Subject: Spraying quadcopter for small and sloping fields

Hello,

We run spraying crews in orchards, terraces and paddies where a tractor can't go, and we sell equipment to other crews. We need an agricultural spraying quadcopter drone that carries 10 litres (10 kg) of liquid. We expect to sell 3,000 a year.

One charge must give 12 minutes of flight. Our field chargers are built for 44.4 V batteries, and the generator is sized for a draw of 3.1 kW in hover with a full tank. We have promised our neighbours that no rotor turns faster than 4,300 rpm. A full tank should be sprayed out in 5 minutes or less, and our filling lance is 60 mm across.

The craft travels under a pickup cover. Packed, with propellers on, it must fit 850 x 850 mm and stand no taller than 650 mm. In use it must stay within a 2 m square, which is our landing mat. One person must get it ready by hand without tools. Two people lift it, so it should weigh no more than 20 kg with batteries and an empty tank.

It works in its own spray mist, in sun and mud, and is hosed down every evening, so we ask for IP65. It lands on 80 mm stubble, which must not touch anything but the landing gear. Pilots do land hard: allow for three times the loaded weight. They must see ahead at dusk and be warned of obstacles. A damaged arm should be changed at the field edge with hand tools.

We assemble in our own plant, with a machine shop and paint line. Our regular suppliers cover forgings, extrusions, castings, plastics, rubber, sheet metal, tube, composites, springs, electronics and cable sets.

Regards,
Head of equipment

**Design reasoning**

**What has to be lifted, and by how much air**

I start with the mass. Frame 5.7 kg, tank 1.1, pump 0.4, four drives 5.2, batteries 4.2 and 1.9 for electronics, leads and plumbing make 18.5 kg empty and 28.5 kg full. Each rotor then lifts 28.5 x 9.81 / 4 = 70 N in hover.

The power limit settles the propeller. Ideal hover power at 70 N is about 495 W per rotor for an 850 mm disc, or 2.0 kW for four. Staying within 3.1 kW then asks 66% efficiency of rotor and motor together, with 0.08 kW for pump and electronics. A 762 mm (30 inch) propeller needs 12% more power, about 3.5 kW, so it is out. With the motors about 707 mm from the centre, neighbouring shafts stand 1,000 mm apart, the tips pass with 150 mm between them, and the craft covers about 1.85 m square.

I estimate hover at 2,420 rpm and 2.4 N·m per motor. The chosen outrunner is rated 2.5 N·m, with 5.5 at peak. At 3,450 rpm, the limit set in the speed controllers, thrust grows by (3,450/2,420)² to about 142 N. That is the load case for everything along the arm.

**Getting 1.85 m under a pickup cover**

Arms that fold downward fail on the spray rods. The nozzles hang about 270 mm below the arms, and a downward fold swings them into the ground, since they lie about 545 mm from a hinge that stands only 470 mm high. So the arms fold sideways about vertical pins. A 90 degree fold still measures 1.19 m over the motors. At 130 degrees each arm lies beside its neighbour's root and the motors measure about 0.69 m. The pins stand 34 mm beside the arm axes, all on the same hand, so the four arms wrap round the body. All four go to 90 degrees first, then a swivelling clip on each neighbour catches the tube.

The open joint carries 142 N x 0.426 m = 60 N·m. An over-centre latch would leave the hinge pin in the load path, and 0.1 mm of wear across a 48 mm joint shows as 0.9 mm at the rotor. I use a union nut instead: a ribbed hand sleeve screws onto an M52 x 3 thread on the inner half and pulls a cone on the outer half, so two ring faces close all round except at the hinge lug's slot. The 6 mm pin runs in a 6.2 mm hole and stays unloaded while the faces stay closed. At 60 N·m that takes 2 x 60 / 0.023 = 5.2 kN, far more than a hand-tightened sleeve gives. How far they gape, and whether the moulded sleeve bears it without creeping, must be worked out; a lock against unscrewing isn't in the model yet. The price is seven turns per arm.

Outboard is a 40 x 37 mm carbon tube. Inboard is an aluminium stub, 39.9 mm outside and 36 mm inside, held in the body by two M6 bolts. At the outer bolt it sees 142 x 0.571 = 81 N·m; with the bolt holes taken out of the section that is about 50 MPa, with fatigue at the holes' edges still to be worked out. With the batteries out and the canopy off, two bolts, two plugs and one push-in hose free a whole arm.

**Liquid low, batteries within reach**

A tank above the body would add its height to the stack and lift the liquid above the rotors. I hang it between four splayed legs instead. Its four ledges rest on shelves clamped to the legs. The batteries lie on a plate on top of the tank and slide out to the rear after two straps are opened. The tank floor slopes to one outlet, and the filler has a 90 mm mouth at the nose, clear of the batteries, and leans 10 degrees forward to lead the lance past the camera.

The legs are 18 x 2.5 mm tube in 6061-T6, leaning 25 degrees. At three times the loaded weight each takes 210 N at a lever of 168 mm: 35 N·m on a section modulus of 417 mm³, or 85 MPa, under half the proof strength. The skids carry foam sleeves.

A spray boom would need its own fold. Four rods under the motors fold with the arms and put the spray into the downwash. Four 015 tips at 3.5 bar pass about 2.6 l/min, and the bought diaphragm pump gives up to 5.

**Drives that live in mist**

Sealing the motor would trap its heat. The bell is a radial fan that draws air through the stator, so I accept mist inside and protect what matters: potted windings, sealed 6901 bearings, a stainless shaft, potted controllers, sealed splices and a drain hole. The controller is bonded to the floor of the cast motor base, which the downwash cools.

Folding blades keep the packed size down. An 85 g blade with its mass centre about 0.19 m from the shaft pulls 0.085 x 0.19 x 361² = 2.1 kN at 3,450 rpm. It turns on a 12 mm steel sleeve sunk 2 mm into the hub, which keeps the lower half of that pull off the bolt thread. A strap above the blades ties the two pivot bolts together and takes the rest.

**Processes at 3,000 craft a year**

Most arm parts run at 12,000 a year, which justifies dies. Hinge halves, motor bases, clamp caps, stator seats, bells and hubs are die-cast A380, machined mainly where they fit something, and painted. Body, leg sockets, tees, hand sleeves and blades are moulded in PA6-GF30, the covers in ASA. Drafts, rounded inside corners and cored bosses follow from that. The tank is rotation moulded in HDPE: a closed shell with even walls, at about 12 a working day. Brackets and plates are laser-cut 5052 sheet.

**Current, compass and hoses**

Two 22.2 V, 16 Ah packs in series give 44.4 V and 710 Wh. Hover draws 3,100 / 44.4 = 70 A; the plugs are rated 110 A. The main lead enters the body through one gland, its two wires 9 mm apart, and is twisted below it. The compass sits in the nose, away from the battery plugs at the tail. Arm leads run inside the tubes through a slit seal; hoses run outside under the arms, where a leak shows. Camera, lamps and radar face forward.

**Assembly**

The distribution board goes into the body first, with its lead drawn through the gland. Arms are built and wired on the bench, then bolted in and plugged. Lower trim and leg sockets follow. Tank, pump, legs and skids form one undercarriage that lifts into the sockets. Rods, electronics, canopy, propellers and batteries come last. For service, four screws open the canopy.

**Check against the brief**

- 10 litres: estimated 10 to 11 litres; to be tested by filling.
- 12 minutes: 3.1 kW x 0.2 h = 620 Wh of 710 Wh, even if the tank stayed full, which leaves 13%. With a 762 mm propeller it would be 3.5 x 0.2 = 700 Wh, which leaves only 1%. To be tested.
- 3.1 kW hover: not shown. At 18.5 kg empty, 1.98 kW / 0.66 + 0.08 kW = 3.1 kW, with nothing to spare, and the 66% is a guess. A 762 mm propeller would need about 3.5 kW and miss this target. To be tested; mass is the first thing to cut. Hover torque is 2.4 N·m against the rated 2.5 only if the propeller reaches 81% of ideal; below 78% a stronger motor is needed. Motor heat is to be tested as well.
- 20 kg empty: about 18.5 kg by estimate; the first craft must be weighed to show it.
- 44.4 V: met in flight. Each battery alone is 22.2 V, so your chargers need a lead that joins the two in series, which has yet to be designed; charging that way is to be tested.
- 4,300 rpm: met only with a limit in the speed controllers, which I set to 3,450, since fresh batteries at 50.4 V could turn an unloaded motor at 5,040; to be tested. That limit also holds thrust and blade pull. The motor's 100 rpm per volt gives only 4,440 unloaded at 44.4 V. A 762 mm propeller would need 4,300 of that for full thrust, and so fresh batteries; the 850 mm one needs 3,450. Thrust reserve is to be tested.
- Spraying in 5 minutes: about 3.9 by calculation; to be tested with hose losses.
- 60 mm lance: met with a 90 mm mouth, if the lance is held to its front side to clear the camera.
- Packed size: met, about 790 mm square over the laid-back blades (limit 850), and 567 mm high (limit 650).
- 2 m square: met, 1.85 m.
- 80 mm stubble: met when standing, with the outlet elbow lowest at 96 mm. In a hard landing the foam and legs give, and that is to be tested.
- Hard landing: legs met at 85 MPa when all four share the load. On one skid alone it doubles to 170 MPa, against a proof strength of about 240; that case, the moulded sockets and the tank's shelves are to be tested. A 1.5 mm wall would save 0.2 kg, but reach about 240 MPa there.
- IP65: to be tested for the electronics room. The motors are open by design and do not meet it as units. Bare windings would stand in the spray, so theirs are potted to IP65, with the fan's air gaps between the coils left open. The extra heat is to be tested. Open motors still need your consent. The batteries, their plugs and the flow meter carry no IP rating and need sealing, which isn't drawn.
- Ready by hand: not shown. No step needs a tool, but hand-tight sleeves must first prove enough.
- Arm change: hand tools are enough, but the arm's power plug lies under the electronics plate, so reaching it there is to be tested.
- View ahead and obstacle warning: camera, lamps and radar are fitted, but their reach at dusk and in spray is to be tested. The radar covers only what lies ahead; sides and rear would need more sensors, if you want them.

Weak spots that stay open: four rotors leave no reserve if one fails. The flight controller must therefore be set to take off only with a boundary loaded for the field, and to keep the craft inside it; that is to be tested. Everyone must stay outside it by at least twice the way that a dead craft still flies, speed x √(2 x height / 9.81). At 6 m/s and 10 m up that is twice 8.6 m, or 17 m. Whether your terraces leave that room is yours to answer. The motor supply has no fuse, since a blown one would drop the craft, and pulling a battery plug is the only isolation. Each battery's protection board must cut short circuits and overcharge, yet never trip at full thrust, to be tested. A safety switch at the tail must block the rotors while hands are near, and this need is missed: its sealed seat in the body's wall, the opening in the canopy and its lead to the flight controller have to be worked out. Compass error from motor current may reach about 4 degrees; check it on a stand. The blade root carries its 2.1 kN in moulded nylon, so the first 850 mm propellers must be spun to 4,200 rpm, for 1.5 times that pull, behind a guard.

The model that follows doesn't have the safety switch yet. The switch holds up its release, and so do the arm sleeves and the tests of propeller, windings, field boundary and battery cut-off.

design.py (build123d, millimetres) builds the pieces and their assembly, and ends with product, the parts list, where each made piece names the folder of its shop programs. Its other words: bodies: what moves as one, the first standing still; joins: how the copies of a body hold; joints: a tree, each at 0 in the pose drawn; stops: copies that meet at the end of a range; followers: pushed along until they touch; order: each copy with the way it comes from, and how far; show: about six seconds of the product at work; slings: cloth or cord fast to two bodies; bends: pressed aside as the other moves; limbs: a latch, tab or flap that bends as part of its piece; carries: the load of its use; yearly: how many are made in a year; spec: the ratings, loads, sizes and flows of such a product; drives: what moves each axis; tools: tool points with their payload; balances: it walks, flies, swims or balances; harnesses: wires and cables with their ends, holds and runs, cut to length; tolerances: datums, sizes and fits that matter, by piece. Part 1 of 3:

FILE: design.py
"""Folding four-rotor spraying drone, 10 litres. The nose points to -y."""

import functools
import math
from collections import namedtuple

from build123d import *


def sin(degrees):
    return math.sin(math.radians(degrees))


def cos(degrees):
    return math.cos(math.radians(degrees))


def tan(degrees):
    return math.tan(math.radians(degrees))


def four(x, y):
    return [(-x, -y), (x, -y), (x, y), (-x, y)]


# Layout
ARM_Z = 470
ARM_ANGLES = (-135, -45, 45, 135)
HINGE_R = 250
FOLD = 130
MOTOR_TILT = 3
ROTOR_ANGLES = (-44, 34, -55, 48)  # from +x
BLADE_LAG = ((1.5, -1), (1, -2.5), (-1, 3), (-5, 4.5))
DRAFT = 1
WALL_FILLET, RIB_FILLET = 1.5, 0.8  # inside corners of the nylon mouldings: between walls, and at the roots of ribs and bosses

# Covers; heights are counted from the arms' axes
PLAN = [(64, -156), (150, -70), (150, 70), (54, 166)]  # the right half, at the seam
COVER_WALL, COVER_DRAFT, COVER_GAP = 2, 2.5, 0.3
COVER_FILLET, COVER_EDGE = 1, 1.8  # inside and outside of the folds in the canopy's wall
SKIRT_H, TRIM_DEPTH, SEAM = 36, 41.5, 0.5
DOME = [(62, -151.5, 24), (145.5, -68, 24), (145.5, 68, 24), (52, 161.5, 24),
        (61.8, -151, 39), (145, -67.8, 39), (145, 67.8, 39), (51.8, 161, 39),
        (60, -145, 52), (139, -64, 48), (139, 66, 48), (48, 157, 50), (58, -108, 63), (58, 40, 80)]
RIDGE_X, RIDGE_Y, RIDGE_Z, RIDGE_TAPER, RIDGE_LEAN = 61, -112, 24, 1.5, 4  # the front foot of its flank, which narrows to the tail and leans inward
RIDGE = [(RIDGE_X - (y - RIDGE_Y) * tan(RIDGE_TAPER) - (z - RIDGE_Z) * tan(RIDGE_LEAN), y, z) for y, z in ((RIDGE_Y, RIDGE_Z), (160.5, RIDGE_Z), (-110, 62), (42, 97), (158, 83))]
WINDOW_W, WINDOW_H, WINDOW_R = 84, 60, 14
BROW_W, BROW_H, BROW_T = 88, 24, 0.7
ANTENNA_Z, ANTENNA_L, ANTENNA_DROOP = 7, 88, 9
CAMERA = (92, 36, 24)
CAMERA_Z, CAMERA_SCREW, CAMERA_STAND = -14, 22, 5

# Body
BODY_WALL, BODY_TOP, BODY_BOTTOM, WEB = 4, 31, -33, 3
SEAL_H = 3.9  # the canopy bends its lip down to 3, with about 25 N in all
RIB, RIB_H, RIB_AT, RING_RIB = 2.2, 14, 28, 113
WELL, WELL_DEPTH = 76, 24
TOWER_R, TOWER_WALL, TOWER_COVE = 5, 2.8, 2.1
SOCKET_D, SOCKET_END = 47, 156
BOLT_R, BOLT_SEAT = (98, 136), 25
DECK_Z, DECK_T, DECK_TAIL = 22, 2, 100
DECK_SCREWS = four(RIB_AT, 92)
SATELLITE_D, SATELLITE_Y = 52, -120  # the compass lies in the nose, away from the main lead and the packs' plugs
TRIM_SCREWS = four(RIB_AT, 130)
BOARD, BOARD_Z, BOARD_T = 46, -16, 2
GLAND_Y, LEAD_PITCH, LEAD_D, LEAD_HOLE = 14, 9, 7.2, 5.2
LEADS = [(0, GLAND_Y + side * LEAD_PITCH / 2) for side in (-1, 1)]  # the main lead's plus, and close behind it minus, over their one gland
BOARD_SCREWS = four(16, 39)
SIDE_WAY, NOSE_WAY, PUMP_WAY, WAY_D, GLAND_HOLE, GLAND_ROOM = 130, -128, 64, 16, 25.5, 40  # cable holes

# Arms; along x from the hinge pin
TUBE_D, TUBE_WALL, TUBE_L, TUBE_START = 40, 1.5, 350, 40
STUB_D, STUB_WALL, STUB_L, STUB_END = 39.9, 2, 150, -18  # ground from tube 40 x 2, to slide into its two bores
STUB_SCREWS = (-48, -30)
STUB_SEAL_L, STUB_SEAL_Y = 8, 8
INNER_END, OUTER_END, GLUE_LINE = -58, 92, 0.1
PIN_Y, LUG_R, LUG_IN, LUG_OUT, LUG_PLAY = 34, 7.5, 12.2, 19.9, 0.2
# The sleeve is a union nut: it screws onto the inner half and draws the outer half's cone, and so its butt face, home all round
LOCK_D, LOCK_PITCH, LOCK_TURNS, LOCK_FROM, BUTT_X = 52, 3, 7, 12.5, 31
FLANGE_R, SHANK_R, FLANGE_END, FLANGE_CONE, LUG_ARM_Y = 24.2, 22, 36, 30, 16
FLARE_L, FLARE = 12, 4  # the lug's arm widens into the flange
SLEEVE_D, SLEEVE_START, SLEEVE_END = 60, 11, 80
DOWEL_X, DOWEL_L = 85, 48  # its ends stand proud, and stop the unscrewed sleeve
JAW_T, JAW_SIDES = 4, (-8, 16)
CLIP_REACH = (HINGE_R - PIN_Y) * (sin(FOLD) + cos(FOLD)) + PIN_Y
HOSE_CLIP_X, HOSE_CLIP_W, HOSE_DROP = 206, 8, 35

# Drive units; z = 0 is the rim of the motor base
MOTOR_D, NECK_R, NECK_X = 89, 664, 46
CLAMP_L, CLAMP_GAP, CLAMP_EAR = 64, 0.5, 5.5
CLAMP_X, CLAMP_WINDOW = -47, 8.5
SPRING_PIN_D, KEY_PIN_L, KEY_PIN_Z = 4, 8, -26
CLAMP_SCREWS = [(CLAMP_X + x, y) for x, y in four(7, 26.5)]
TUBE_STOP = HINGE_R + TUBE_START + TUBE_L - NECK_R
BASE_DEPTH, BASE_FLOOR, PAD_Z = 23, -20.5, -26
SEAT_SCREWS = four(22, 22)
SEAT_T, COLUMN_D, COLUMN_H, PHASE_Y = 6, 32, 30, 29
SHAFT_D, BEARING_D, BEARING_W, BEARING_Z = 12, 24, 6, (3, 24)  # bearing 6901
SHOULDER_D, BEARING_PRESS, SHIM_T, PRELOAD_T = 21, 0.01, 0.5, 1
STATOR_D, STATOR_Z, STATOR_H = 81, 10, 20
RING_Z, RING_BORE = 8.5, 85.6
BELL_Z, BELL_TOP, PILOT_D = 35, 43, 18
VANES, VANE_T, VENT_W = 12, 2.2, 15
HUB_T, HUB_H, HUB_BOSS, PIVOT = 4, 12.5, 20, 30
HUB_SCREWS = four(9, 15)
ROOT_D, ROOT_T, ROOT_RIM = 34, 8, 6
WASHER_T, SPRING_T, BUSH_D, BUSH_SUNK = 0.5, 1, 12, 2
STRAP_L, STRAP_W, STRAP_T, STRAP_HOLE = 86, 24, 3, 6.1
BLADE_Z = BELL_TOP + HUB_H + SPRING_T + WASHER_T + ROOT_T / 2
STRAP_Z = BLADE_Z + ROOT_T / 2 + WASHER_T
# From the pivot: leading edge, trailing edge, pitch angle, thickness
BLADE = [(6, 14.5, -15, 0, 5.4), (24, 14.5, -19, 4, 5.4), (45, 17, -29, 17, 5), (75, 20, -41, 21, 4.9), (137, 21, -45, 17, 4.7),
         (227, 17, -36, 12, 4), (316, 11, -27, 9, 3.1), (377, 7, -21, 8, 2.5), (395, 1, -19, 7, 1.8)]
BLADE_EDGE = 0.9
ROOT_EDGE, ROOT_BLEND = 4.5, 40  # both edges thicken toward the eye, and meet its rim at a blunt angle
CONE = 2  # the blades rise toward their tips, clear of the lock sleeves

# Spray rods
ROD_D, ROD_WALL, ROD_TOP, ROD_L = 15, 1.5, -59, 150
ROD_ROOT_L, ROD_FLANGE, ROD_SCREW = 58, 3, 15
ROD_BUSH_D, ROD_BUSH_L = 5, 3.4
STUD_D, STUD_Z, BAND_W = 4, -72, 7
NOZZLE_Z = ROD_TOP - ROD_L
NOZZLE_SCREW, FEED_Z, FEED_BEND, FEED_OUT = 10, -108, 25, 46
LIGHT_X = -41

# Landing gear
LEG_D, LEG_WALL, LEG_X, LEG_Y, LEG_LEAN, LEG_BEND, KNEE_Z = 18, 2.5, 118, 60, 25, 54, 383
SOCKET_Z, SOCKET_L, SOCKET_FLANGE, SOCKET_LIP, LOCATOR_Z = -42, 32, 4.5, 2, -15
SOCKET_FILLET, LOCATOR_SEAT = 1.8, 12.2
SOCKET_SCREWS = [(-19, -17), (14.5, -9), (14.5, 9), (-19, 17)]  # x outward from the leg
LEG_TOP = ARM_Z + SOCKET_Z - SOCKET_LIP
FOAM_D, FOAM_L, SKID_L, SKID_WALL, SKID_CHAMFER = 44, 188, 540, 1.5, 0.4
SKID_Z = FOAM_D / 2
SKID_X = LEG_X + (KNEE_Z - SKID_Z) * tan(LEG_LEAN)
TEE_D, TEE_RUN, TEE_STEM, TEE_EAR, TEE_SCREW = 23.5, 22, 36, 4.8, 16

# Tank and what it carries
TANK_WALL, TANK_EDGE = 3.5, 10
TANK_TOP, TANK_BELT, TANK_CHINE, TANK_BOTTOM = 314, 258, 228, 155
TANK_FRONT, TANK_REAR, SUMP_X, SUMP_REAR = -165, 178, 45, -20
TANK_OFF, TANK_CLAMP_Z, TANK_CLAMP_W, TANK_FOOT = 16, 295, 30, 4
LEDGE_BACK, LEDGE_W, LEDGE_BOLT, SHELF_L, SHELF_W = 52, 42, 36, 45, 26  # from the leg's axis
SCOOP_DEPTH, SCOOP_SLOPE = 5, 22
INSERT_D, INSERT_L, INSERT_THREAD = 10, 12, 10
POCKET_D, POCKET_L = INSERT_D - 0.5, INSERT_L + 1  # the hot knurl sinks into the wall, and the melt has room under it
TOP_X, BELT_X = (LEG_X + (KNEE_Z - z) * tan(LEG_LEAN) - TANK_OFF / cos(LEG_LEAN) for z in (TANK_TOP, TANK_BELT))
TANK_BELLY = [(TOP_X, -92, TANK_TOP), (66, -135, TANK_TOP), (TOP_X, 102, TANK_TOP), (78, 152, TANK_TOP),
              (BELT_X, -108, TANK_BELT), (70, TANK_FRONT, 275), (BELT_X, 110, TANK_BELT), (90, TANK_REAR, TANK_BELT),
              (BELT_X, -102, TANK_CHINE), (62, TANK_FRONT, 186), (BELT_X, 110, TANK_CHINE), (90, TANK_REAR, TANK_CHINE),
              (SUMP_X, -135, TANK_BOTTOM), (SUMP_X, SUMP_REAR, TANK_BOTTOM)]
TANK_NOSE = [(74, 64, 0), (68, -26, 0), (32, -64, 0), (98, 70, -36), (76, -24, -30), (38, -64, -22), (74, 66, -90)]  # from the filler's foot
FILLER_AT, FILLER_TILT, FILLER_D, FILLER_H, FILLER_PITCH = (0, -192, 307), 10, 107, 34, 5
CAP_D, CAP_H, CAP_TOP = 114, 27, 3
GASKET_T, GASKET_SQUEEZE, SPONGE_T, SPONGE_SQUEEZE = 2, 0.3, 3, 0.9  # the outlet's solid gasket and the filler's soft one
OUTLET_Y, OUTLET_D, OUTLET_H, OUTLET_PITCH, OUTLET_CAP_H = -70, 36, 22, 4, 19
FILLER_HOLE, OUTLET_HOLE, VENT_D, CAP_GROOVE = 90, 25, 8, 4
FILLER_PLAY, OUTLET_PLAY = 1.7, 1.3  # off the necks' threads, for the scatter of both mouldings
PORT_D, PORT_PITCH, PORT_L = 13.16, 1.337, 8  # G1/4
PLATE_T, PLATE_Y = 2, 15
PLATE_SCREWS = four(30, 107)
PACK, PACK_X = (86, 196, 72), 45
CUSHION, CUSHION_T, CUSHION_Y = (164, 10), 1, 70
BELT_Y, BELT_W, BELT_T = 55, 20, 1.5
PUMP_Y, PUMP_PLATE_T, PUMP_AXIS, PUMP_PORT = 105, 5, 27, 55
PUMP_INSERTS, PUMP_SCREWS = four(46, 22), four(32, 12)
METER_X, METER_Y, METER_AXIS, METER_SCREW, METER_LEAN = -116, -34, 30, 27, 10
RADAR = (80, 74, 26)
RADAR_Z, RADAR_TILT, RADAR_STAND, RADAR_SCREW, RADAR_INSERT = 212, 15, 30, 12, 22
BRACKET_T, FOOT_T = 1.5, 4
HOSE_GRIP, TEE_REACH, ELBOW_REACH, UNION_REACH, METER_REACH, LINK_L, TEE_Z = 14, 24, 30, 19, 42, 38, 372

# A drilled hole; kind: plain, flat (square bottom), ream or tap
Bore = namedtuple("Bore", "at along d depth kind", defaults=["plain"])


def frame(origin, z, x):
    return Location(Plane(origin, x_dir=x, z_dir=z))


def point(place, *at):
    return tuple(round(v, 3) for v in (place * Pos(*at)).position)


def way(place, *along):
    return tuple(round(v, 6) for v in (place * Pos(*along)).position - place.position)


def hole_at(place, d, depth, kind="plain"):
    """A hole that goes down a frame's z."""
    return Bore(point(place, 0, 0, 0), way(place, 0, 0, -1), d, depth, kind)


FLIP, TO_X = Rot(180, 0, 0), Rot(0, 90, 0)
CENTRE = Pos(0, 0, ARM_Z)
ARMS = [CENTRE * Rot(0, 0, angle) for angle in ARM_ANGLES]
HINGES = [arm * Pos(HINGE_R, 0, 0) for arm in ARMS]
NECK = Pos(-NECK_X, 0, 0) * Rot(0, MOTOR_TILT, 0)
NECKS = [arm * Pos(NECK_R, 0, 0) for arm in ARMS]
KEY_PIN = Pos(CLAMP_X, 0, KEY_PIN_Z)  # clocks the drive on its tube, and keeps it there
MOTORS = [neck * NECK.inverse() for neck in NECKS]
ROTORS = [motor * Rot(0, 0, turn - angle) for motor, turn, angle in zip(MOTORS, ROTOR_ANGLES, ARM_ANGLES)]
PIVOTS = [rotor * Rot(0, 0, 180 * end) * Pos(PIVOT, 0, 0) * Rot(0, 0, lag[end]) for rotor, lag in zip(ROTORS, BLADE_LAG) for end in (0, 1)]
NOZZLES = [motor * Pos(0, 0, NOZZLE_Z) * Rot(0, 0, turn) for motor, turn in zip(MOTORS, (135, -135, 135, -135))]
FEED_END = Pos(-FEED_BEND, 0, FEED_Z) * Rot(0, -45, 0) * Pos(FEED_BEND, 0, FEED_OUT)
HOSE_CLIPS = [hinge * frame((HOSE_CLIP_X, 0, 0), (1, 0, 0), (0, 1, 0)) for hinge in HINGES]


def on_side(side, y, z):
    """A frame on the canopy's side wall, z outward."""
    return frame((side * (PLAN[1][0] - z * tan(COVER_DRAFT)), y, z), (side * cos(COVER_DRAFT), 0, sin(COVER_DRAFT)), (0, side, 0))


CANOPY_SCREWS = [on_side(side, y, 14) for side, y in four(1, 44)]
ANTENNAS = [on_side(side, 0, ANTENNA_Z) * Pos(0, 0, -COVER_WALL - COVER_GAP) for side in (-1, 1)]
NOSE = frame((0, PLAN[0][1] - CAMERA_Z * tan(COVER_DRAFT), CAMERA_Z), (0, -cos(COVER_DRAFT), -sin(COVER_DRAFT)), (1, 0, 0))
NOSE_SCREWS = [NOSE * Pos(x, 0, 0) for x in (-CAMERA_SCREW, CAMERA_SCREW)]
DECK = CENTRE * Pos(0, 0, DECK_Z + DECK_T)
LEG_PADS = [Pos(x, y, 0) * Rot(0, 0, 0 if x > 0 else 180) for x, y in four(LEG_X, LEG_Y)]
LEG_SOCKETS = [CENTRE * pad * Pos(0, 0, SOCKET_Z) for pad in LEG_PADS]


def on_leg(side, end, z):
    """A frame on a leg's axis: x outward, y away from the craft's middle, z along the leg."""
    at = (side * (LEG_X + (KNEE_Z - z) * tan(LEG_LEAN)), end * LEG_Y, z)
    out = Vector(side * cos(LEG_LEAN), 0, sin(LEG_LEAN))
    return frame(at, out.cross(Vector(0, end, 0)), out)


TANK_CLAMPS = [on_leg(side, end, TANK_CLAMP_Z) * Rot(180 * (side != end), 0, 0) for side, end in four(1, 1)]
TEES = [frame((side * SKID_X, y, SKID_Z), (side * cos(LEG_LEAN), 0, sin(LEG_LEAN)), (0, side, 0)) for side, y in four(1, LEG_Y)]
FILLER = Pos(FILLER_AT) * Rot(FILLER_TILT, 0, 0)
FILLER_CAP = FILLER * Pos(0, 0, FILLER_H + SPONGE_T - SPONGE_SQUEEZE)
OUTLET = Pos(0, OUTLET_Y, TANK_BOTTOM) * FLIP
OUTLET_CAP = OUTLET * Pos(0, 0, OUTLET_H + GASKET_T - GASKET_SQUEEZE)
OUTLET_ELBOW = OUTLET_CAP * Pos(0, 0, PORT_L) * Rot(0, 0, -35)
REAR_SLOPE = (TANK_CHINE - TANK_BOTTOM) / (TANK_REAR - SUMP_REAR)
SIDE_SLOPE = (TANK_CHINE - TANK_BOTTOM) / (BELT_X - SUMP_X)
PUMP_SEAT = frame((0, PUMP_Y, TANK_BOTTOM + (PUMP_Y - SUMP_REAR) * REAR_SLOPE), (0, REAR_SLOPE, -1), (1, 0, 0))
PUMP = PUMP_SEAT * Pos(0, 0, PUMP_PLATE_T)
PUMP_ELBOWS = [PUMP * frame((side * 54, PUMP_PORT, PUMP_AXIS), (0, 1, 0), (-side, 0, 0)) for side in (1, -1)]
METER = frame((METER_X, METER_Y, TANK_BOTTOM - (METER_X + SUMP_X) * SIDE_SLOPE), (-SIDE_SLOPE, 0, -1), (-1, 0, SIDE_SLOPE))
METER_RUN = METER * Pos(0, 0, METER_AXIS) * Rot(0, -METER_LEAN, 0)
LINKS = [METER_REACH - HOSE_GRIP + k * (LINK_L + 2 * (TEE_REACH - HOSE_GRIP)) for k in (0, 1)]
JUNCTIONS = [METER_RUN * Pos(x + LINK_L + TEE_REACH - HOSE_GRIP, 0, 0) for x in LINKS]
MAIN_TEE = JUNCTIONS[0]
SIDE_TEES = [JUNCTIONS[1] * frame((0, 0, 0), (-1, 0, 0), (0, 1, 0)), on_leg(1, -1, TEE_Z) * Pos(LEG_D / 2 + 7.5, 0, 0) * Rot(0, 0, -90)]
RADAR_BRACKET = frame((0, TANK_FRONT, RADAR_Z), (0, -1, 0), (1, 0, 0))
RADAR_LEAN = Pos(0, -8, RADAR_STAND) * Rot(-RADAR_TILT, 0, 0)
BATTERY_PLATE = Pos(0, PLATE_Y, TANK_TOP)
TANK_INSERTS = [*(clamp * Pos(-LEDGE_BOLT, 0, 0) * FLIP for clamp in TANK_CLAMPS),
                *(Pos(x, y + PLATE_Y, TANK_TOP) for x, y in PLATE_SCREWS),
                *(PUMP_SEAT * Pos(x, y, 0) for x, y in PUMP_INSERTS),
                *(METER * Pos(0, y, 0) for y in (-METER_SCREW, METER_SCREW)),
                *(RADAR_BRACKET * Pos(x, 0, 0) for x in (-RADAR_INSERT, RADAR_INSERT))]
TANK_GRIPS = [TANK_FOOT] * 4 + [PLATE_T] * 4 + [PUMP_PLATE_T] * 4 + [FOOT_T] * 2 + [BRACKET_T] * 2


# Sketches and features that many pieces share

def polygon(points, plane=Plane.XY, r=0):
    with BuildSketch(plane) as sketch:
        Polygon(*points, align=None)
        if r:
            fillet(sketch.vertices(), r)
    return sketch.sketch


def oblong(w, h, r=0, x=0, y=0):
    return polygon([(x + u, y + v) for u, v in four(w / 2, h / 2)], r=r)


def octagon(apothem):
    return polygon([(apothem / cos(22.5) * cos(22.5 + 45 * k), apothem / cos(22.5) * sin(22.5 + 45 * k)) for k in range(8)])


def turned(points):
    """A solid of revolution about z, from (radius, z)."""
    return Solid.revolve(polygon(points, Plane.XZ).face(), 360, Axis.Z)


def barrel(points):
    """A solid of revolution about x, from (x, radius)."""
    return Solid.revolve(polygon(points).face(), 360, Axis.X)


def rod(d, z0, z1, x=0, y=0):
    return Solid.make_cylinder(d / 2, abs(z1 - z0), Plane((x, y, min(z0, z1))))


def peg(d, z0, z1, x=0, y=0, draft=DRAFT):
    """A boss or core pin that stands on z0 and narrows to d at z1."""
    return Solid.make_cone(d / 2 + abs(z1 - z0) * tan(draft), d / 2, abs(z1 - z0), Plane((x, y, z0), x_dir=(1, 0, 0), z_dir=(0, 0, z1 - z0)))


def drafted(sketch, z0, z1, draft=DRAFT):
    """The sketch laid on z0 and drawn to z1, narrowing as it goes."""
    with BuildPart() as prism:
        extrude(sketch, abs(z1 - z0), taper=draft)
        if z1 < z0:
            mirror(about=Plane.XY, mode=Mode.REPLACE)
    return Pos(0, 0, z0) * prism.part


def drilled(holes):
    """What the drills take out, with their points."""
    return [Plane(h.at, z_dir=h.along) * turned([(0, -1), (h.d / 2, -1), (h.d / 2, h.depth), (0, h.depth + 0.3 * h.d * (h.kind == "plain"))]) for h in holes]


def faceted(corners, edge, wall=0):
    """A facetted body through the corners of its right half, with rounded edges; with wall, the room inside it."""
    with BuildPart() as body:
        ConvexPolyhedron([(side * x, y, z) for x, y, z in corners for side in (-1, 1)])
        for facet in [Plane(face) for face in body.faces()]:
            split(bisect_by=facet.offset(-edge), keep=Keep.BOTTOM)
        offset(amount=edge - wall, kind=Kind.ARC)
    return body.part


def ring(d, bore, length):
    with BuildPart() as tube:
        with BuildSketch():
            Circle(d / 2)
            Circle(bore / 2, mode=Mode.SUBTRACT)
        extrude(amount=length)
    return tube.part


def machined(blank, holes):
    with BuildPart() as piece:
        add(blank)
        for cutter in drilled(holes):
            add(cutter, mode=Mode.SUBTRACT)
    return piece.part


def inside_corners(part):
    """The edges at which two faces meet in a sharp hollow corner."""
    sides = {}
    for face in part.faces():
        for edge in face.edges():
            sides.setdefault(edge, []).append(face.normal_at(edge @ 0.5))
    return [edge for edge, (first, *other) in sides.items() if other and first.cross(other[0]).dot(edge % 0.5) < -sin(15)]


def gusset(reach, drop, thick, z=0):
    """A drafted rib along x under a flange at z; it runs out at reach."""
    with BuildPart() as rib:
        add(drafted(oblong(reach + 1, thick, x=reach / 2), z, z - drop - 1, 0.6))
        extrude(polygon([(0, z), (reach, z), (reach - 0.1, z - 0.8), (reach / 3, z - drop), (0, z - drop)], Plane.XZ), thick, both=True, mode=Mode.INTERSECT)
    return rib.part


def plate(sketch, thickness):
    with BuildPart() as sheet:
        extrude(sketch, thickness)
    return sheet.part


# Covers and body

def plan(inset=0):
    with BuildSketch() as sketch:
        Polygon(*PLAN, *[(-x, y) for x, y in PLAN[::-1]], align=None)
        if inset:
            offset(amount=-inset, kind=Kind.INTERSECTION)
        fillet(sketch.vertices(), 14 - inset)
    return sketch.sketch


def notch(angle, w, h, r):
    """An opening in a cover's wall, from the seam to height h."""
    past, lean = -math.copysign(2 * r, h), abs(h) * tan(6)
    with BuildPart() as opening:
        extrude(polygon([(-w / 2 - lean / 2, past), (w / 2 + lean / 2, past), (w / 2 - lean, h), (lean - w / 2, h)], Plane.YZ.offset(140), r), 25)
    return Rot(0, 0, angle) * opening.part


@functools.cache
def canopy_skin(wall=0):
    """The canopy's outside, or with wall the room in it."""
    with BuildPart() as skirt:
        add(drafted(plan(wall), 0, SKIRT_H - wall, COVER_DRAFT))
        fillet(skirt.faces().sort_by(Axis.Z)[-1].edges(), COVER_FILLET if wall else COVER_EDGE)
        if not wall:  # the brow over the camera
            outline = polygon([(-BROW_W / 2 - 2, -10), (BROW_W / 2 + 2, -10), (BROW_W / 2 - 4, BROW_H), (4 - BROW_W / 2, BROW_H)], Plane.XZ.offset(-PLAN[0][1] - 5), 8)
            add(Pos(0, -BROW_T, 0) * drafted(plan(), 0, SKIRT_H, COVER_DRAFT) & Solid.extrude(outline.face(), (0, -10, 0)))
    with BuildPart() as skin:
        add(faceted(DOME, 4, wall))
        for part in (faceted(RIDGE, 4, wall), skirt.part):
            add(part)
            fillet(skin.edges(Select.NEW), COVER_EDGE if wall else COVER_FILLET)
    return skin.part


CANOPY_HOLES = [hole_at(place, 3.4, 4) for place in CANOPY_SCREWS]


def canopy_blank():
    with BuildPart() as canopy:
        add(canopy_skin())
        add(canopy_skin(COVER_WALL), mode=Mode.SUBTRACT)
        add([notch(angle, WINDOW_W, WINDOW_H / 2, WINDOW_R) for angle in ARM_ANGLES], mode=Mode.SUBTRACT)
        add([notch(angle, 13, ANTENNA_Z + 6, 5) for angle in (0, 180)], mode=Mode.SUBTRACT)
    return canopy.part


def make_canopy():
    return machined(canopy_blank(), CANOPY_HOLES)


@functools.cache
def trim_skin(wall=0):
    with BuildPart() as skin:
        add(drafted(plan(wall), -SEAM, wall - TRIM_DEPTH, COVER_DRAFT))
        fillet(skin.faces().sort_by(Axis.Z)[0].edges(), 6 - wall)
    return skin.part


def leg_pad(grow):
    """The outline through a leg socket's screws, grown by so much."""
    with BuildSketch() as pad:
        Polygon(*SOCKET_SCREWS, align=None)
        offset(amount=grow)
    return pad.sketch


LEG_BOSSES = [point(pad, x, y, 0)[:2] for pad in LEG_PADS for x, y in SOCKET_SCREWS]
WEB_WAYS = [(-SIDE_WAY, 0), (SIDE_WAY, 0), (0, NOSE_WAY)]
ARM_NUTS = [(r * cos(angle), r * sin(angle)) for angle in ARM_ANGLES for r in BOLT_R]
TRIM_HOLES = [*(hole_at(place, 3.4, 4) for place in NOSE_SCREWS), hole_at(NOSE, 10, 6)]


def lower_trim_blank():
    with BuildPart() as trim:
        add(trim_skin())
        add(trim_skin(COVER_WALL), mode=Mode.SUBTRACT)
        add([notch(angle, WINDOW_W, -WINDOW_H / 2, WINDOW_R) for angle in ARM_ANGLES], mode=Mode.SUBTRACT)
        add([pad * drafted(leg_pad(6.2), BODY_BOTTOM, SOCKET_Z) for pad in LEG_PADS], mode=Mode.SUBTRACT)
        for d, places in ((WAY_D, [*WEB_WAYS[:2], (0, PUMP_WAY)]), (3.6, TRIM_SCREWS), (GLAND_ROOM, [(0, GLAND_Y)]), (18, ARM_NUTS)):
            add([peg(d, COVER_WALL - TRIM_DEPTH + 0.5, -TRIM_DEPTH - 1, x, y) for x, y in places], mode=Mode.SUBTRACT)
    return trim.part


def make_lower_trim():
    return machined(lower_trim_blank(), TRIM_HOLES)


def make_canopy_seal():
    """A thin lip that leans outward, on a foot that lies on the body's rim and a skirt inside it."""
    foot, rise = 1.2, SEAL_H - 1.2
    with BuildPart() as seal:
        add(drafted(plan(4.6), SEAL_H, foot, math.degrees(math.atan(1.6 / rise))))
        add(drafted(plan(5.2), SEAL_H, foot, math.degrees(math.atan(2.1 / rise))), mode=Mode.SUBTRACT)
        add([plate(plan(3.8) - plan(7.5), foot), plate(plan(6) - plan(7.5), -3)])
    return seal.part


STUB_START = HINGE_R + STUB_END - STUB_L
SQUARED = Rot(0, 0, 45)  # in its own frame the body has its sockets along x and y
BODY_HOLES = [hole_at(SQUARED * place, d, depth) for places, d, depth in (
    ([Rot(0, 0, angle) * Pos(SOCKET_END, 0, 0) * TO_X for angle in ARM_ANGLES], TUBE_D, SOCKET_END - STUB_START),
    ([place * Pos(0, 0, -COVER_WALL) for place in CANOPY_SCREWS + NOSE_SCREWS], 4, 7),
    (ANTENNAS, 5.8, 7),
    ([NOSE * Pos(0, 0, -COVER_WALL)], 10, 8),
    ([Pos(0, GLAND_Y, SOCKET_Z) * FLIP], GLAND_HOLE, -SOCKET_Z - WELL_DEPTH + 1)) for place in places]


def socket_core():
    """The core of an arm socket, which leaves stock for boring."""
    return barrel([(WELL - 6, 0), (WELL - 6, 18.3), (SOCKET_END - 1, 19.8), (SOCKET_END, 20.7), (SOCKET_END + 1, 20.7), (SOCKET_END + 1, 0)])


def tub(apothem, top, floor):
    with BuildPart() as part:
        add(drafted(octagon(apothem + top * tan(3)), top, floor, 3))
        fillet(part.edges().filter_by_position(Axis.Z, floor - 1, top - 1), WALL_FILLET)
    return part.part


def well_room():
    return tub(WELL, 40, -WELL_DEPTH)


def tower_plan():
    """A leg's tower, level with the lower edge of the rim."""
    return leg_pad(TOWER_R + (BODY_BOTTOM - SOCKET_Z) * tan(0.6))


def tower_room():
    with BuildSketch() as mouth:
        add(leg_pad(TOWER_R - TOWER_WALL))
        with Locations(*SOCKET_SCREWS):
            Circle(TOWER_R, mode=Mode.SUBTRACT)
        fillet(mouth.vertices(), TOWER_COVE)
    return drafted(mouth.sketch, SOCKET_Z, -WEB / 2, 0.6)


def body_ribs(up):
    end = up * RIB_H
    with BuildPart() as ribs:
        for at in (-RIB_AT, RIB_AT):
            add(drafted(oblong(RIB, PLAN[3][1] - PLAN[0][1] - 9, x=at, y=(PLAN[3][1] + PLAN[0][1]) / 2), 0, end))
            add(drafted(oblong(2 * PLAN[1][0] - 9, RIB, y=at), 0, end))
        add(drafted(octagon(RING_RIB + RIB), 0, end) - drafted(octagon(RING_RIB + 0.25), end, 0))
        if up < 0:  # underneath, the towers close the ring
            add([pad * plate(oblong(80, 34), end) for pad in LEG_PADS], mode=Mode.SUBTRACT)
        add(well_room(), mode=Mode.SUBTRACT)
    return ribs.part


def body_quarter(up):
    """The body's right half above the parting (up = 1) or below it (-1), with every inside corner rounded."""
    inset = COVER_WALL + COVER_GAP
    end = BODY_TOP if up > 0 else BODY_BOTTOM
    right = plate(oblong(200, 400, x=100), up * 50)
    bosses = [(DECK_SCREWS, 0, DECK_Z)] if up > 0 else [(TRIM_SCREWS, 0, COVER_WALL - TRIM_DEPTH), (BOARD_SCREWS, -WELL_DEPTH, BOARD_Z)]
    with BuildSketch() as room:
        add(plan(inset + BODY_WALL - 0.3))
        if up < 0:  # each leg socket sits on a closed tower, which grows out of the web, the rim and the arm socket
            add([pad * tower_plan() for pad in LEG_PADS], mode=Mode.SUBTRACT)
            offset(amount=-TOWER_COVE)
            offset(amount=TOWER_COVE)
    with BuildPart() as quarter:
        add(drafted(plan(inset), 0, end, COVER_DRAFT))
        add(drafted(room.sketch, end, up * WEB / 2, 0.6), mode=Mode.SUBTRACT)
        if up < 0:
            add([pad * tower_room() for pad in LEG_PADS], mode=Mode.SUBTRACT)
            add(tub(WELL + WEB, 0, -WELL_DEPTH - WEB))
        add([Rot(0, 0, angle) * barrel([(WELL - 4, 0), (WELL - 4, SOCKET_D / 2), (SOCKET_END, SOCKET_D / 2), (SOCKET_END, 0)]) for angle in ARM_ANGLES])
        add(well_room(), mode=Mode.SUBTRACT)
        add(right, mode=Mode.INTERSECT)
        fillet(inside_corners(quarter.part), WALL_FILLET)
        add(body_ribs(up) & right)
        add([peg(8, foot, top, x, y, 0.6) for places, foot, top in bosses for x, y in places if x > 0])
        add([peg(13, 0, up * BOLT_SEAT, x, y) for x, y in ARM_NUTS if x > 0])
        fillet(inside_corners(quarter.part), RIB_FILLET)
    return quarter.part


def boss_pins(x, y, bore, end):
    """The hole for a boss's brass insert, and the pin that cores the boss from the other side of the web."""
    up = math.copysign(1, end)
    start, floor = -up * RIB_H, end - up * (2 * bore + 2)
    if abs(abs(x) - abs(y)) * sin(45) < SOCKET_D / 2:  # on an arm socket it is cored from its own end
        core = peg(bore - 1, end, -RIB_H - 4, x, y)
    elif (sum(PLAN[2]) - abs(x) - abs(y)) * sin(45) < 3 * TOWER_R:  # where it joins the rim, the pin hollows the joint too
        with BuildSketch() as slot:
            SlotOverall(8.2, 5.6)
        core = Pos(x, y, 0) * Rot(0, 0, math.copysign(45 if x > 0 else 135, y)) * Pos(1.2, 0, 0) * drafted(slot.sketch, start, floor, 0.6)
    else:
        core = peg(bore, start, floor, x, y, 0.6)
    return rod(bore, end, end - up * 2 * bore, x, y), core


@functools.cache
def body_blank():
    foot = drafted(tower_plan(), BODY_BOTTOM, SOCKET_Z, 0.6) - tower_room()
    pins = [rod(4, -WELL_DEPTH, BOARD_Z, x, y) for x, y in BOARD_SCREWS]
    for places, bore, end in ((DECK_SCREWS, 4, DECK_Z), (TRIM_SCREWS, 4, COVER_WALL - TRIM_DEPTH), (LEG_BOSSES, 5, SOCKET_Z)):
        pins += [pin for x, y in places for pin in boss_pins(x, y, bore, end)]
    # Bolt holes and cable ways
    pins += [peg(6.2, end, 0, x, y) for x, y in ARM_NUTS for end in (BOLT_SEAT, -BOLT_SEAT)]
    pins += [*(peg(WAY_D, WEB, -WEB, x, y) for x, y in WEB_WAYS), peg(WAY_D, -WELL_DEPTH, -WELL_DEPTH - WEB, 0, PUMP_WAY)]
    with BuildPart() as body:
        add([body_quarter(1), body_quarter(-1), *(pad * foot for pad in LEG_PADS[1:3])])
        add([*pins, *(Rot(0, 0, angle) * socket_core() for angle in ARM_ANGLES)], mode=Mode.SUBTRACT)
        mirror(about=Plane.YZ)
    return SQUARED * body.part


def make_body():
    with BuildPart() as body:
        add(body_blank())
        add(drilled(BODY_HOLES), mode=Mode.SUBTRACT)
    return body.part


def make_distribution_board():
    with BuildPart() as board:
        extrude(octagon(BOARD), BOARD_T)
        with Locations(*BOARD_SCREWS):
            Hole(1.6)
        with Locations(*LEADS):
            Hole(LEAD_HOLE / 2)
    return board.part


def electronics_plate_flat():
    nose = SATELLITE_Y - SATELLITE_D / 2
    with BuildSketch() as flat:
        add(oblong(76, DECK_TAIL - nose, y=(DECK_TAIL + nose) / 2))
        Rectangle(240, 52)
        fillet(flat.vertices(), 6)
        with Locations(*DECK_SCREWS):
            Circle(1.8, mode=Mode.SUBTRACT)
    return flat.sketch


def make_electronics_plate():
    return plate(electronics_plate_flat(), DECK_T)


def channel(width, height, reach):
    """A bent U of that inside width, its back on z = 0."""
    t, half = BRACKET_T, width / 2
    with BuildPart() as bracket:
        with BuildSketch(Plane.XZ) as section:
            Polygon((-half - t, reach), (-half - t, 0), (half + t, 0), (half + t, reach), (half, reach), (half, t), (-half, t), (-half, reach), align=None)
            fillet(section.vertices().group_by(Axis.Y)[1], t)
            fillet(section.vertices().group_by(Axis.Y)[0], 2 * t)
        extrude(amount=height / 2, both=True)
    return bracket.part


# Inside width, height, reach; holes in the back (x, d); holes in the ears (y, z)
CAMERA_YOKE = (CAMERA[0], 18, 24, [(-CAMERA_SCREW, 3.4), (0, 10), (CAMERA_SCREW, 3.4)], [(0, CAMERA_STAND + CAMERA[2] / 2)])
RADAR_YOKE = (RADAR[0], 54, 40, [(-RADAR_INSERT, 6), (RADAR_INSERT, 6)], [point(RADAR_LEAN, 0, y, 0)[1:] for y in (-RADAR_SCREW, RADAR_SCREW)])


def yoke(width, height, reach, back, ears):
    holes = [Bore((x, 0, 0), (0, 0, 1), d, BRACKET_T) for x, d in back] + [Bore((-width, y, z), (1, 0, 0), 3.4, 2 * width) for y, z in ears]
    return machined(channel(width, height, reach), holes)


def ear_screws(width, height, reach, back, ears):
    return [Pos(side * (width / 2 + BRACKET_T), y, z) * Rot(0, 90 * side, 0) for side in (-1, 1) for y, z in ears]


def make_camera_bracket():
    return yoke(*CAMERA_YOKE)


def make_radar_bracket():
    return yoke(*RADAR_YOKE)


# Folding arms

STUB_HOLES = [*(Bore((r - HINGE_R, 0, TUBE_D / 2), (0, 0, -1), 6.4, TUBE_D + 3) for r in BOLT_R),
              *(Bore((x, 0, TUBE_D / 2), (0, 0, -1), 4.3, TUBE_D + 3) for x in STUB_SCREWS)]


def make_arm_stub():
    return machined(Pos(STUB_END - STUB_L, 0, 0) * TO_X * ring(STUB_D, TUBE_D - 2 * STUB_WALL, STUB_L), STUB_HOLES)


def stub_seal_skin():
    r = TUBE_D / 2
    return turned([(0, 0), (r + 0.6, 0), (r + 0.5, STUB_SEAL_L - 2), (r - 0.4, STUB_SEAL_L), (0, STUB_SEAL_L)])


def make_stub_seal():
    """A cup that shuts the stub against spray and grips the arm's lead. A knife slit lets it over the lead, and the hinge's bore squeezes that shut."""
    with BuildPart() as seal:
        add(stub_seal_skin())
        add([peg(35, 0, STUB_SEAL_L - 3), rod(9, STUB_SEAL_L - 3, STUB_SEAL_L, 0, STUB_SEAL_Y)], mode=Mode.SUBTRACT)
    return seal.part


def make_root_collar():
    with BuildPart() as collar:
        revolve(polygon([(19.6, 0), (26, 0), (25.4, 11), (22.5, 16), (19.4, 16)], Plane.XZ), Axis.Z)
        with PolarLocations(25.4, 24):
            add(peg(2.4, 0, 10))
    return collar.part


STUB_SEAT = 22.2
INNER_HOLES = [Bore((INNER_END, 0, 0), (1, 0, 0), TUBE_D, STUB_END + STUB_SEAL_L - INNER_END),
               *(Bore((0, y, LUG_OUT), (0, 0, -1), 6, 2 * LUG_OUT + 3, "ream") for y in (PIN_Y, -PIN_Y)),
               *(Bore((0, y, side * (LUG_OUT + 0.5)), (0, 0, -side), 12, 0.5, "flat") for y in (PIN_Y, -PIN_Y) for side in (1, -1)),
               *(Bore((x, 0, side * (STUB_SEAT + 1.4)), (0, 0, -side), d, depth, kind) for x in STUB_SCREWS for side in (1, -1) for d, depth, kind in ((12, 1.4, "flat"), (4.3, 6, "plain")))]


LOCK_LAND = [(LUG_R + 0.5, LOCK_D / 2 + 0.57), (LUG_R + 1.5, LOCK_D / 2), (BUTT_X, LOCK_D / 2)]


def inner_hinge_throat():
    """The bore from the pins back to the seal's shoulder."""
    return barrel([(-7, 0), (-7, 20.2), (0, 20.4), (0, 0)])


def inner_hinge_blank(nose=LOCK_LAND):
    with BuildPart() as lugs:
        with BuildSketch():
            with Locations((0, PIN_Y)):
                Circle(LUG_R)
            Polygon((-27, 10), (0, 10), (0, PIN_Y + LUG_R), (-4, PIN_Y + LUG_R - 0.1), align=None)
        top = LUG_OUT + 0.3
        extrude(amount=top)
        extrude(polygon([(-28, LUG_IN + 0.6), (0, LUG_IN), (9, LUG_IN + 0.27), (9, top - 0.2), (0, top), (-28, top - 0.6)], Plane.XZ), -50, mode=Mode.INTERSECT)
        mirror(about=Plane.XY)
        mirror(about=Plane.XZ)
    with BuildPart() as half:
        add(barrel([(0, 20.4), (0, LOCK_D / 2 + 0.7), *nose, (nose[-1][0], 21.4)]))
        # The slot that the outer half's lug swings out of
        edge = [(0, LUG_IN), (BUTT_X - FLARE_L, LUG_IN + 0.6), (BUTT_X, LUG_IN + FLARE + 0.4)]
        extrude(polygon([(x, side * z) for side in (1, -1) for x, z in edge[::side]], Plane.XZ), 30, dir=(0, 1, 0), mode=Mode.SUBTRACT)
        add(barrel([(INNER_END, 0), (INNER_END, 22.8), (-8, 23.6), (-2, 25.7), (0, 25.8), (0, 0)]))
        add(lugs.part)
        add([barrel([(INNER_END, 0), (INNER_END, 20.7), (INNER_END + 1, 19.7), (0, 18.5), (0, 0)]), inner_hinge_throat()], mode=Mode.SUBTRACT)
    return half.part


def make_inner_hinge():
    return machined(inner_hinge_blank(), INNER_HOLES)


# The pin has 0.2 of play in the lug, so that the locked joint bears on its butt faces and its nut alone
OUTER_HOLES = [Bore((OUTER_END, 0, 0), (-1, 0, 0), TUBE_D, OUTER_END - TUBE_START),
               Bore((0, PIN_Y, LUG_IN), (0, 0, -1), 6.2, 2 * LUG_IN + 3), Bore((DOWEL_X, 0, SHANK_R), (0, 0, -1), SPRING_PIN_D, 2 * SHANK_R + 2)]


def on_cone(r):
    return FLANGE_END + (FLANGE_R - r) / tan(FLANGE_CONE), r


def outer_hinge_core():
    return barrel([(BUTT_X, 0), (BUTT_X, LUG_ARM_Y - 0.2), (TUBE_START + 0.5, LUG_ARM_Y + 0.5), (TUBE_START + 0.5, 18.6), (OUTER_END - 1, 19.7), (OUTER_END, 20.7), (OUTER_END, 0)])


def butt_room():
    """What lies before the butt face, beside the arm of the lug."""
    with BuildPart() as room:
        extrude(polygon([(BUTT_X, LUG_ARM_Y), (-70, LUG_ARM_Y + 3), (-70, -32), (BUTT_X, -28)]), 28, both=True)
    return room.part


def outer_hinge_blank():
    with BuildSketch() as lug:
        with Locations((0, PIN_Y)):
            Circle(LUG_R)
        Polygon((1.4, 22), (7, LUG_ARM_Y), (SLEEVE_START - 0.5, LUG_ARM_Y), (SLEEVE_START - 0.5, 27), (7, PIN_Y + 2.5), (1.4, PIN_Y), align=None)
    high = LUG_IN - LUG_PLAY
    with BuildPart() as half:
        add(barrel([(8, 0), (8, FLANGE_R + 3), (LOCK_FROM - 0.5, FLANGE_R), (BUTT_X, FLANGE_R), (BUTT_X, 0)]))
        edge = [(0, high), (BUTT_X - FLARE_L, high), (BUTT_X, high + FLARE)]
        extrude(polygon([(x, side * z) for side in (1, -1) for x, z in edge[::side]], Plane.XZ), 30, dir=(0, 1, 0), mode=Mode.INTERSECT)
        for end in (high, -high):
            add(drafted(lug.sketch, 0, end, 1.5))
            add(peg(4.8, end, 0, 0, PIN_Y, 3), mode=Mode.SUBTRACT)
        add(butt_room(), mode=Mode.SUBTRACT)
        add(barrel([(BUTT_X, 0), (BUTT_X, FLANGE_R), on_cone(FLANGE_R), on_cone(SHANK_R), (OUTER_END, SHANK_R), (OUTER_END, 0)]))
        add(outer_hinge_core(), mode=Mode.SUBTRACT)
    return half.part


def make_outer_hinge():
    return machined(outer_hinge_blank(), OUTER_HOLES)


LIP_END = DOWEL_X - SPRING_PIN_D / 2 - LOCK_TURNS * LOCK_PITCH


def lock_sleeve_skin():
    r = SLEEVE_D / 2
    with BuildPart() as skin:
        add(barrel([(SLEEVE_START, 0), (SLEEVE_START, r), (BUTT_X, r - 0.25), (41, r - 3.1), (SLEEVE_END, r - 3.5), (SLEEVE_END, DOWEL_L / 2 + 0.6), (LIP_END, DOWEL_L / 2 + 0.4), (LIP_END, 0)]))
        add([Rot(30 * k + 15, 0, 0) * TO_X * peg(2.6, BUTT_X, SLEEVE_END, r - 3.2) for k in range(12)])
    return skin.part


def make_lock_sleeve():
    with BuildPart() as sleeve:
        add(lock_sleeve_skin())
        add(barrel([(SLEEVE_START, 0), (SLEEVE_START, LOCK_D / 2 + 0.8), (LOCK_FROM, LOCK_D / 2 + 0.2), on_cone(LOCK_D / 2), on_cone(SHANK_R + 0.45), (LIP_END, SHANK_R + 0.2), (LIP_END, 0)]), mode=Mode.SUBTRACT)
    return sleeve.part


CLIP_TOP = LUG_IN - 0.6
JAW_ROOT = (20 - CLIP_REACH, 8.5)  # where a jaw leaves the web


def make_parking_clip():
    """Lies flat: its pivot is y, and the folded arm lies along z in its jaws, which spring 2 each, at 20 N/mm, to let it in."""
    r = TUBE_D / 2 + 0.25
    with BuildPart() as clip:
        add(Pos(-CLIP_REACH, 0, 0) * turned([(radius + way_in * abs(z) * tan(0.6), z) for radius, way_in in ((r, 1), (r + JAW_T + 0.1, -1)) for z in (JAW_SIDES[0], 0, JAW_SIDES[1])[::way_in]]))
        mouth = polygon([(-CLIP_REACH + x, side * y) for side in (1, -1) for x, y in [(2, 12.8), (-30, 27.8)][::side]])
        for end in JAW_SIDES:
            add(drafted(mouth, 0, end, -0.6), mode=Mode.SUBTRACT)
        web = polygon([(x, side * y) for side in (1, -1) for x, y in [(-4, 7), (-16, 7), (20.5 - CLIP_REACH, 8), (22 - CLIP_REACH, 3)][::side]])
        for end in (JAW_T / 2, -JAW_T / 2):
            add(drafted(web, 0, end))
        add(Rot(-90, 0, 0) * rod(12.5, -LUG_IN, CLIP_TOP))
        add(Rot(-90, 0, 0) * peg(6.05, CLIP_TOP, -LUG_IN, draft=0.55), mode=Mode.SUBTRACT)
    return clip.part


HOSE_PINCH = [Pos(side * 3.5, -26, HOSE_CLIP_W / 2) * Rot(0, 90 * side, 0) for side in (1, -1)]
HOSE_CLIP_HOLES = [hole_at(HOSE_PINCH[0], 3.4, 9), hole_at(Pos(0, 0, HOSE_CLIP_W), TUBE_D, HOSE_CLIP_W + 1)]


def hose_clip_skin():
    with BuildPart() as skin:
        add([peg(TUBE_D + 4, 0, HOSE_CLIP_W), peg(12, 0, HOSE_CLIP_W, 0, -HOSE_DROP), drafted(oblong(7.1, 16, y=-26), 0, HOSE_CLIP_W, 0.6)])
    return skin.part


def hose_clip_blank():
    with BuildPart() as clip:
        add(hose_clip_skin())
        for room in (peg(TUBE_D - 0.5, HOSE_CLIP_W, 0, draft=0.6), peg(8, HOSE_CLIP_W, 0, 0, -HOSE_DROP, 0.6), drafted(oblong(1.8, 16, y=-26), HOSE_CLIP_W, 0)):
            add(room, mode=Mode.SUBTRACT)
    return clip.part


def make_hose_clip():
    return machined(hose_clip_blank(), HOSE_CLIP_HOLES)


def make_arm_tube():
    with BuildPart() as tube:
        add(ring(TUBE_D, TUBE_D - 2 * TUBE_WALL, TUBE_L))
        add(ring(TUBE_D + 1, TUBE_D - 2 * GLUE_LINE, OUTER_END - TUBE_START + 1), mode=Mode.SUBTRACT)
    return machined(Pos(TUBE_START, 0, 0) * TO_X * tube.part, [OUTER_HOLES[2], hole_at(Pos(NECK_R - HINGE_R, 0, 0) * KEY_PIN * FLIP, SPRING_PIN_D, KEY_PIN_L)])


# Drive units

def over_base():
    """All that lies above the motor base's rim and cradle."""
    with BuildPart() as air:
        extrude(polygon([(150, 0), (150, 90), (-NECK_X - 150, 90), (-NECK_X - 150, 150 * tan(MOTOR_TILT)), (-NECK_X, 0)], Plane.XZ), 150, both=True)
    return air.part


def clamp_ears():
    return oblong(25, 63, 5, x=CLAMP_X)

def motor_base_skin():
    r = MOTOR_D / 2
    with BuildPart() as neck:
        add(barrel([(-CLAMP_L - 5, 0), (-CLAMP_L - 5, 23), (TUBE_STOP + 4, 23), (0, 20), (20, 20), (20, 0)]))
        add(drafted(clamp_ears(), 1, -6.5, 2))
        add(peg(9, -18, KEY_PIN_Z, CLAMP_X, draft=5))
        split(bisect_by=Plane((-CLAMP_L, 0, 0), z_dir=(cos(6), 0, sin(6))))
    with BuildPart() as skin:
        revolve(polygon([(0, 0), (r, 0), (r - 0.6, -15), (r - 7, -BASE_DEPTH), (0, -BASE_DEPTH)], Plane.XZ), Axis.Z)
        add(NECK * neck.part)
        add(peg(42, -BASE_DEPTH, PAD_Z, draft=5))
        add(drafted(oblong(48, 18, 3, x=LIGHT_X + 4), -16, PAD_Z, 3))
        add(over_base(), mode=Mode.SUBTRACT)
    return skin.part


SEAT_SCREW_Z = -20
CRADLE_HOLES = [*(hole_at(NECK * Pos(x, y, 0), 3, 8, "tap") for x, y in CLAMP_SCREWS), hole_at(NECK * KEY_PIN * FLIP, SPRING_PIN_D, KEY_PIN_L)]
BASE_HOLES = [*(Bore((x, y, -BASE_DEPTH), (0, 0, 1), d, depth, kind) for x, y in SEAT_SCREWS for d, depth, kind in ((6, BASE_DEPTH + SEAT_SCREW_Z, "flat"), (3.4, BASE_DEPTH + 2, "plain"))),
              *(Bore((0, y, PAD_Z), (0, 0, 1), 3, 7, "tap") for y in (-ROD_SCREW, ROD_SCREW)), Bore((LIGHT_X + 12, -4, PAD_Z), (0, 0, 1), 6, 7),
              Bore((-12, -28, -BASE_DEPTH), (0, 0, 1), 3.4, 4)]  # the last one drains the base


def motor_base_blank():
    r = MOTOR_D / 2
    with BuildPart() as base:
        add(motor_base_skin())
        add(turned([(0, 0), (r - 2.5, 0), (r - 3.1, -14), (r - 8.3, BASE_FLOOR), (0, BASE_FLOOR)]), mode=Mode.SUBTRACT)
        add(NECK * barrel([(-CLAMP_L - 5, 0), (-CLAMP_L - 5, TUBE_D / 2), (TUBE_STOP, TUBE_D / 2), (TUBE_STOP, 18.5), (0, 17), (22, 17), (22, 0)]), mode=Mode.SUBTRACT)
        add(drafted(oblong(34, 11, 3, x=LIGHT_X), -12, PAD_Z + 3, 3), mode=Mode.SUBTRACT)
        add([peg(7.5, BASE_FLOOR, 0, x, y, 1.5) for x, y in SEAT_SCREWS])
        add([peg(2.5, 0, -7, x, y, 2) for x, y in SEAT_SCREWS], mode=Mode.SUBTRACT)
    return base.part


def make_motor_base():
    return machined(motor_base_blank(), CRADLE_HOLES + BASE_HOLES)


def clamp_cap_skin():
    with BuildPart() as skin:
        add(barrel([(-CLAMP_L - 5, 0), (-CLAMP_L - 5, 23), (TUBE_STOP + 4, 23), (2, 20), (2, 0)]))
        add(drafted(clamp_ears(), 0, CLAMP_EAR, 2))
        add(drafted(oblong(CLAMP_L, 80, x=-CLAMP_L / 2), CLAMP_GAP, 30, 3), mode=Mode.INTERSECT)
        # An apron roofs the neck up to the rim of the stator seat
        add(drafted(oblong(12, 39, x=2), CLAMP_GAP, SEAT_T - 2, 3) - NECK.inverse() * rod(MOTOR_D + 0.6, -2, 2 * SEAT_T))
    return skin.part


def make_clamp_cap():
    with BuildPart() as cap:
        add(clamp_cap_skin())
        add(barrel([(-CLAMP_L - 5, 0), (-CLAMP_L - 5, TUBE_D / 2), (TUBE_STOP + 4, TUBE_D / 2), (-4.5, 18), (-3, 0)]), mode=Mode.SUBTRACT)
        add([peg(3.4, 0, CLAMP_EAR, x, y, 3) for x, y in CLAMP_SCREWS], mode=Mode.SUBTRACT)
        add([peg(3, 18, 24, CLAMP_X, draft=5), *(drafted(oblong(8, 22, 3, x=CLAMP_X + x), 15, 24, 5) for x in (-CLAMP_WINDOW, CLAMP_WINDOW))], mode=Mode.SUBTRACT)
    return cap.part


BEARING_TOP = BEARING_Z[1] + BEARING_W
SEAT_OUTSIDE = [(COLUMN_D / 2 - 0.5, COLUMN_H), (COLUMN_D / 2 - 0.02, COLUMN_H - 1), (COLUMN_D / 2 - 0.02, STATOR_Z), (18, STATOR_Z), (18, SEAT_T), (MOTOR_D / 2 - 0.5, SEAT_T), (MOTOR_D / 2, SEAT_T - 0.5), (MOTOR_D / 2, 0)]
SEAT_R = (BEARING_D - BEARING_PRESS) / 2
# A bearing goes in from each end, onto the shoulder between them
SEAT_BORE = [(SEAT_R + 0.4, 0), (SEAT_R, 0.4), (SEAT_R, BEARING_Z[0] + BEARING_W), (SHOULDER_D / 2, BEARING_Z[0] + BEARING_W),
             (SHOULDER_D / 2, BEARING_Z[1]), (SEAT_R, BEARING_Z[1]), (SEAT_R, COLUMN_H - 0.4), (SEAT_R + 0.4, COLUMN_H)]
SEAT_HOLES = [*(Bore((x, y, 0), (0, 0, 1), 3, SEAT_T + 1.5, "tap") for x, y in SEAT_SCREWS), Bore((0, PHASE_Y, 0), (0, 0, 1), 16, SEAT_T + 6)]


def make_stator_seat():
    with BuildPart() as seat:
        revolve(polygon(SEAT_OUTSIDE + SEAT_BORE, Plane.XZ), Axis.Z)
        add(drilled(SEAT_HOLES), mode=Mode.SUBTRACT)
    return seat.part


SHAFT_TOP, SHAFT_PRESS = BELL_TOP + 2.5, 0.035  # still tight in the bell's H6 bore at 70 C
CIRCLIP_Z, BOSS_Z = BEARING_Z[0] - SHIM_T, BEARING_TOP + PRELOAD_T
SHAFT_GROOVE = (11.5, CIRCLIP_Z - 1.1, CIRCLIP_Z)  # for a DIN 471 circlip


def shaft_profile(stock=0):
    r, tight = SHAFT_D / 2 + stock, (SHAFT_D + SHAFT_PRESS) / 2 + stock
    return [(SHAFT_D / 2 - 0.5, -1), (r, stock - 0.5), (r, BEARING_TOP), (tight, BEARING_TOP + 0.5), (tight, BELL_TOP), (PILOT_D / 2 - 0.03, BELL_TOP), (PILOT_D / 2 - 0.03, SHAFT_TOP)]


def make_motor_shaft():
    with BuildPart() as shaft:
        revolve(polygon([(0, -1), *shaft_profile(), (0, SHAFT_TOP)], Plane.XZ), Axis.Z)
        add(rod(20, *SHAFT_GROOVE[1:]) - rod(*SHAFT_GROOVE), mode=Mode.SUBTRACT)
    return shaft.part


BELL_WEB, SPIGOT_Z = BELL_TOP - 4.5, BELL_Z - 3
BELL_CROWN = [(MOTOR_D / 2, BELL_WEB), (MOTOR_D / 2 - 0.2, BELL_TOP - 2), (MOTOR_D / 2 - 1, BELL_TOP - 1.2), (MOTOR_D / 2 - 6, BELL_TOP), (SHAFT_D / 2 + 0.5, BELL_TOP)]
BELL_RIM = [(RING_BORE / 2 - 0.5, SPIGOT_Z), (RING_BORE / 2 - 0.03, SPIGOT_Z + 0.5), (RING_BORE / 2 - 0.03, BELL_Z), (MOTOR_D / 2 - 0.2, BELL_Z)]
BELL_DISH = [(10, BOSS_Z), (10.5, BELL_WEB - 1), (11.5, BELL_WEB), (23, BELL_WEB), (27, BELL_WEB + 2), (38, BELL_WEB + 2), (40, BELL_WEB), (40.5, SPIGOT_Z)]
BELL_HOLES = [Bore((x, y, BELL_TOP), (0, 0, -1), 3, 6, "tap") for x, y in HUB_SCREWS]


def bell(section):
    """A radial fan: its vanes draw air in under the magnet ring and up through the stator, and throw it out of the vents in the rim."""
    with BuildPart() as fan:
        revolve(polygon(section, Plane.XZ), Axis.Z)
        with PolarLocations(RING_BORE / 2, VANES, 180 / VANES):
            add(drafted(oblong(8, VENT_W), SPIGOT_Z - 1, BELL_WEB, 4), mode=Mode.SUBTRACT)
        with PolarLocations(31.5, VANES):
            add(drafted(oblong(20, VANE_T), BELL_WEB + 2, BELL_Z - 0.5, 3))
    return fan.part


def make_bell():
    return machined(bell([(SHAFT_D / 2, BOSS_Z), *BELL_DISH, *BELL_RIM, *BELL_CROWN, (SHAFT_D / 2, BELL_TOP - 0.5)]), BELL_HOLES)


# Each pivot bush stands in a counterbore, which takes the blade's pull off the bolt
HUB_HOLES = [Bore((0, 0, HUB_T), (0, 0, -1), PILOT_D, HUB_T + 7, "ream"),
             *(Bore((x, 0, HUB_H), (0, 0, -1), d, depth, kind) for x in (-PIVOT, PIVOT) for d, depth, kind in ((BUSH_D, BUSH_SUNK, "flat"), (6, HUB_H + 3, "tap")))]


def propeller_hub_skin():
    with BuildPart() as skin:
        add(drafted(polygon([(-42, -9), (-13, -21), (13, -21), (42, -9), (42, 9), (13, 21), (-13, 21), (-42, 9)], r=9), 0, HUB_T, 3))
        add([peg(HUB_BOSS, HUB_T, HUB_H, x, draft=2) for x in (-PIVOT, PIVOT)])
    return skin.part


def propeller_hub_blank():
    with BuildPart() as hub:
        add(propeller_hub_skin())
        add([peg(PILOT_D - 1, 0, HUB_T, draft=3), *(peg(3.4, 0, HUB_H, x, draft=3) for x in (-PIVOT, PIVOT)), *(peg(3.4, 0, HUB_T, x, y, 3) for x, y in HUB_SCREWS)], mode=Mode.SUBTRACT)
    return hub.part
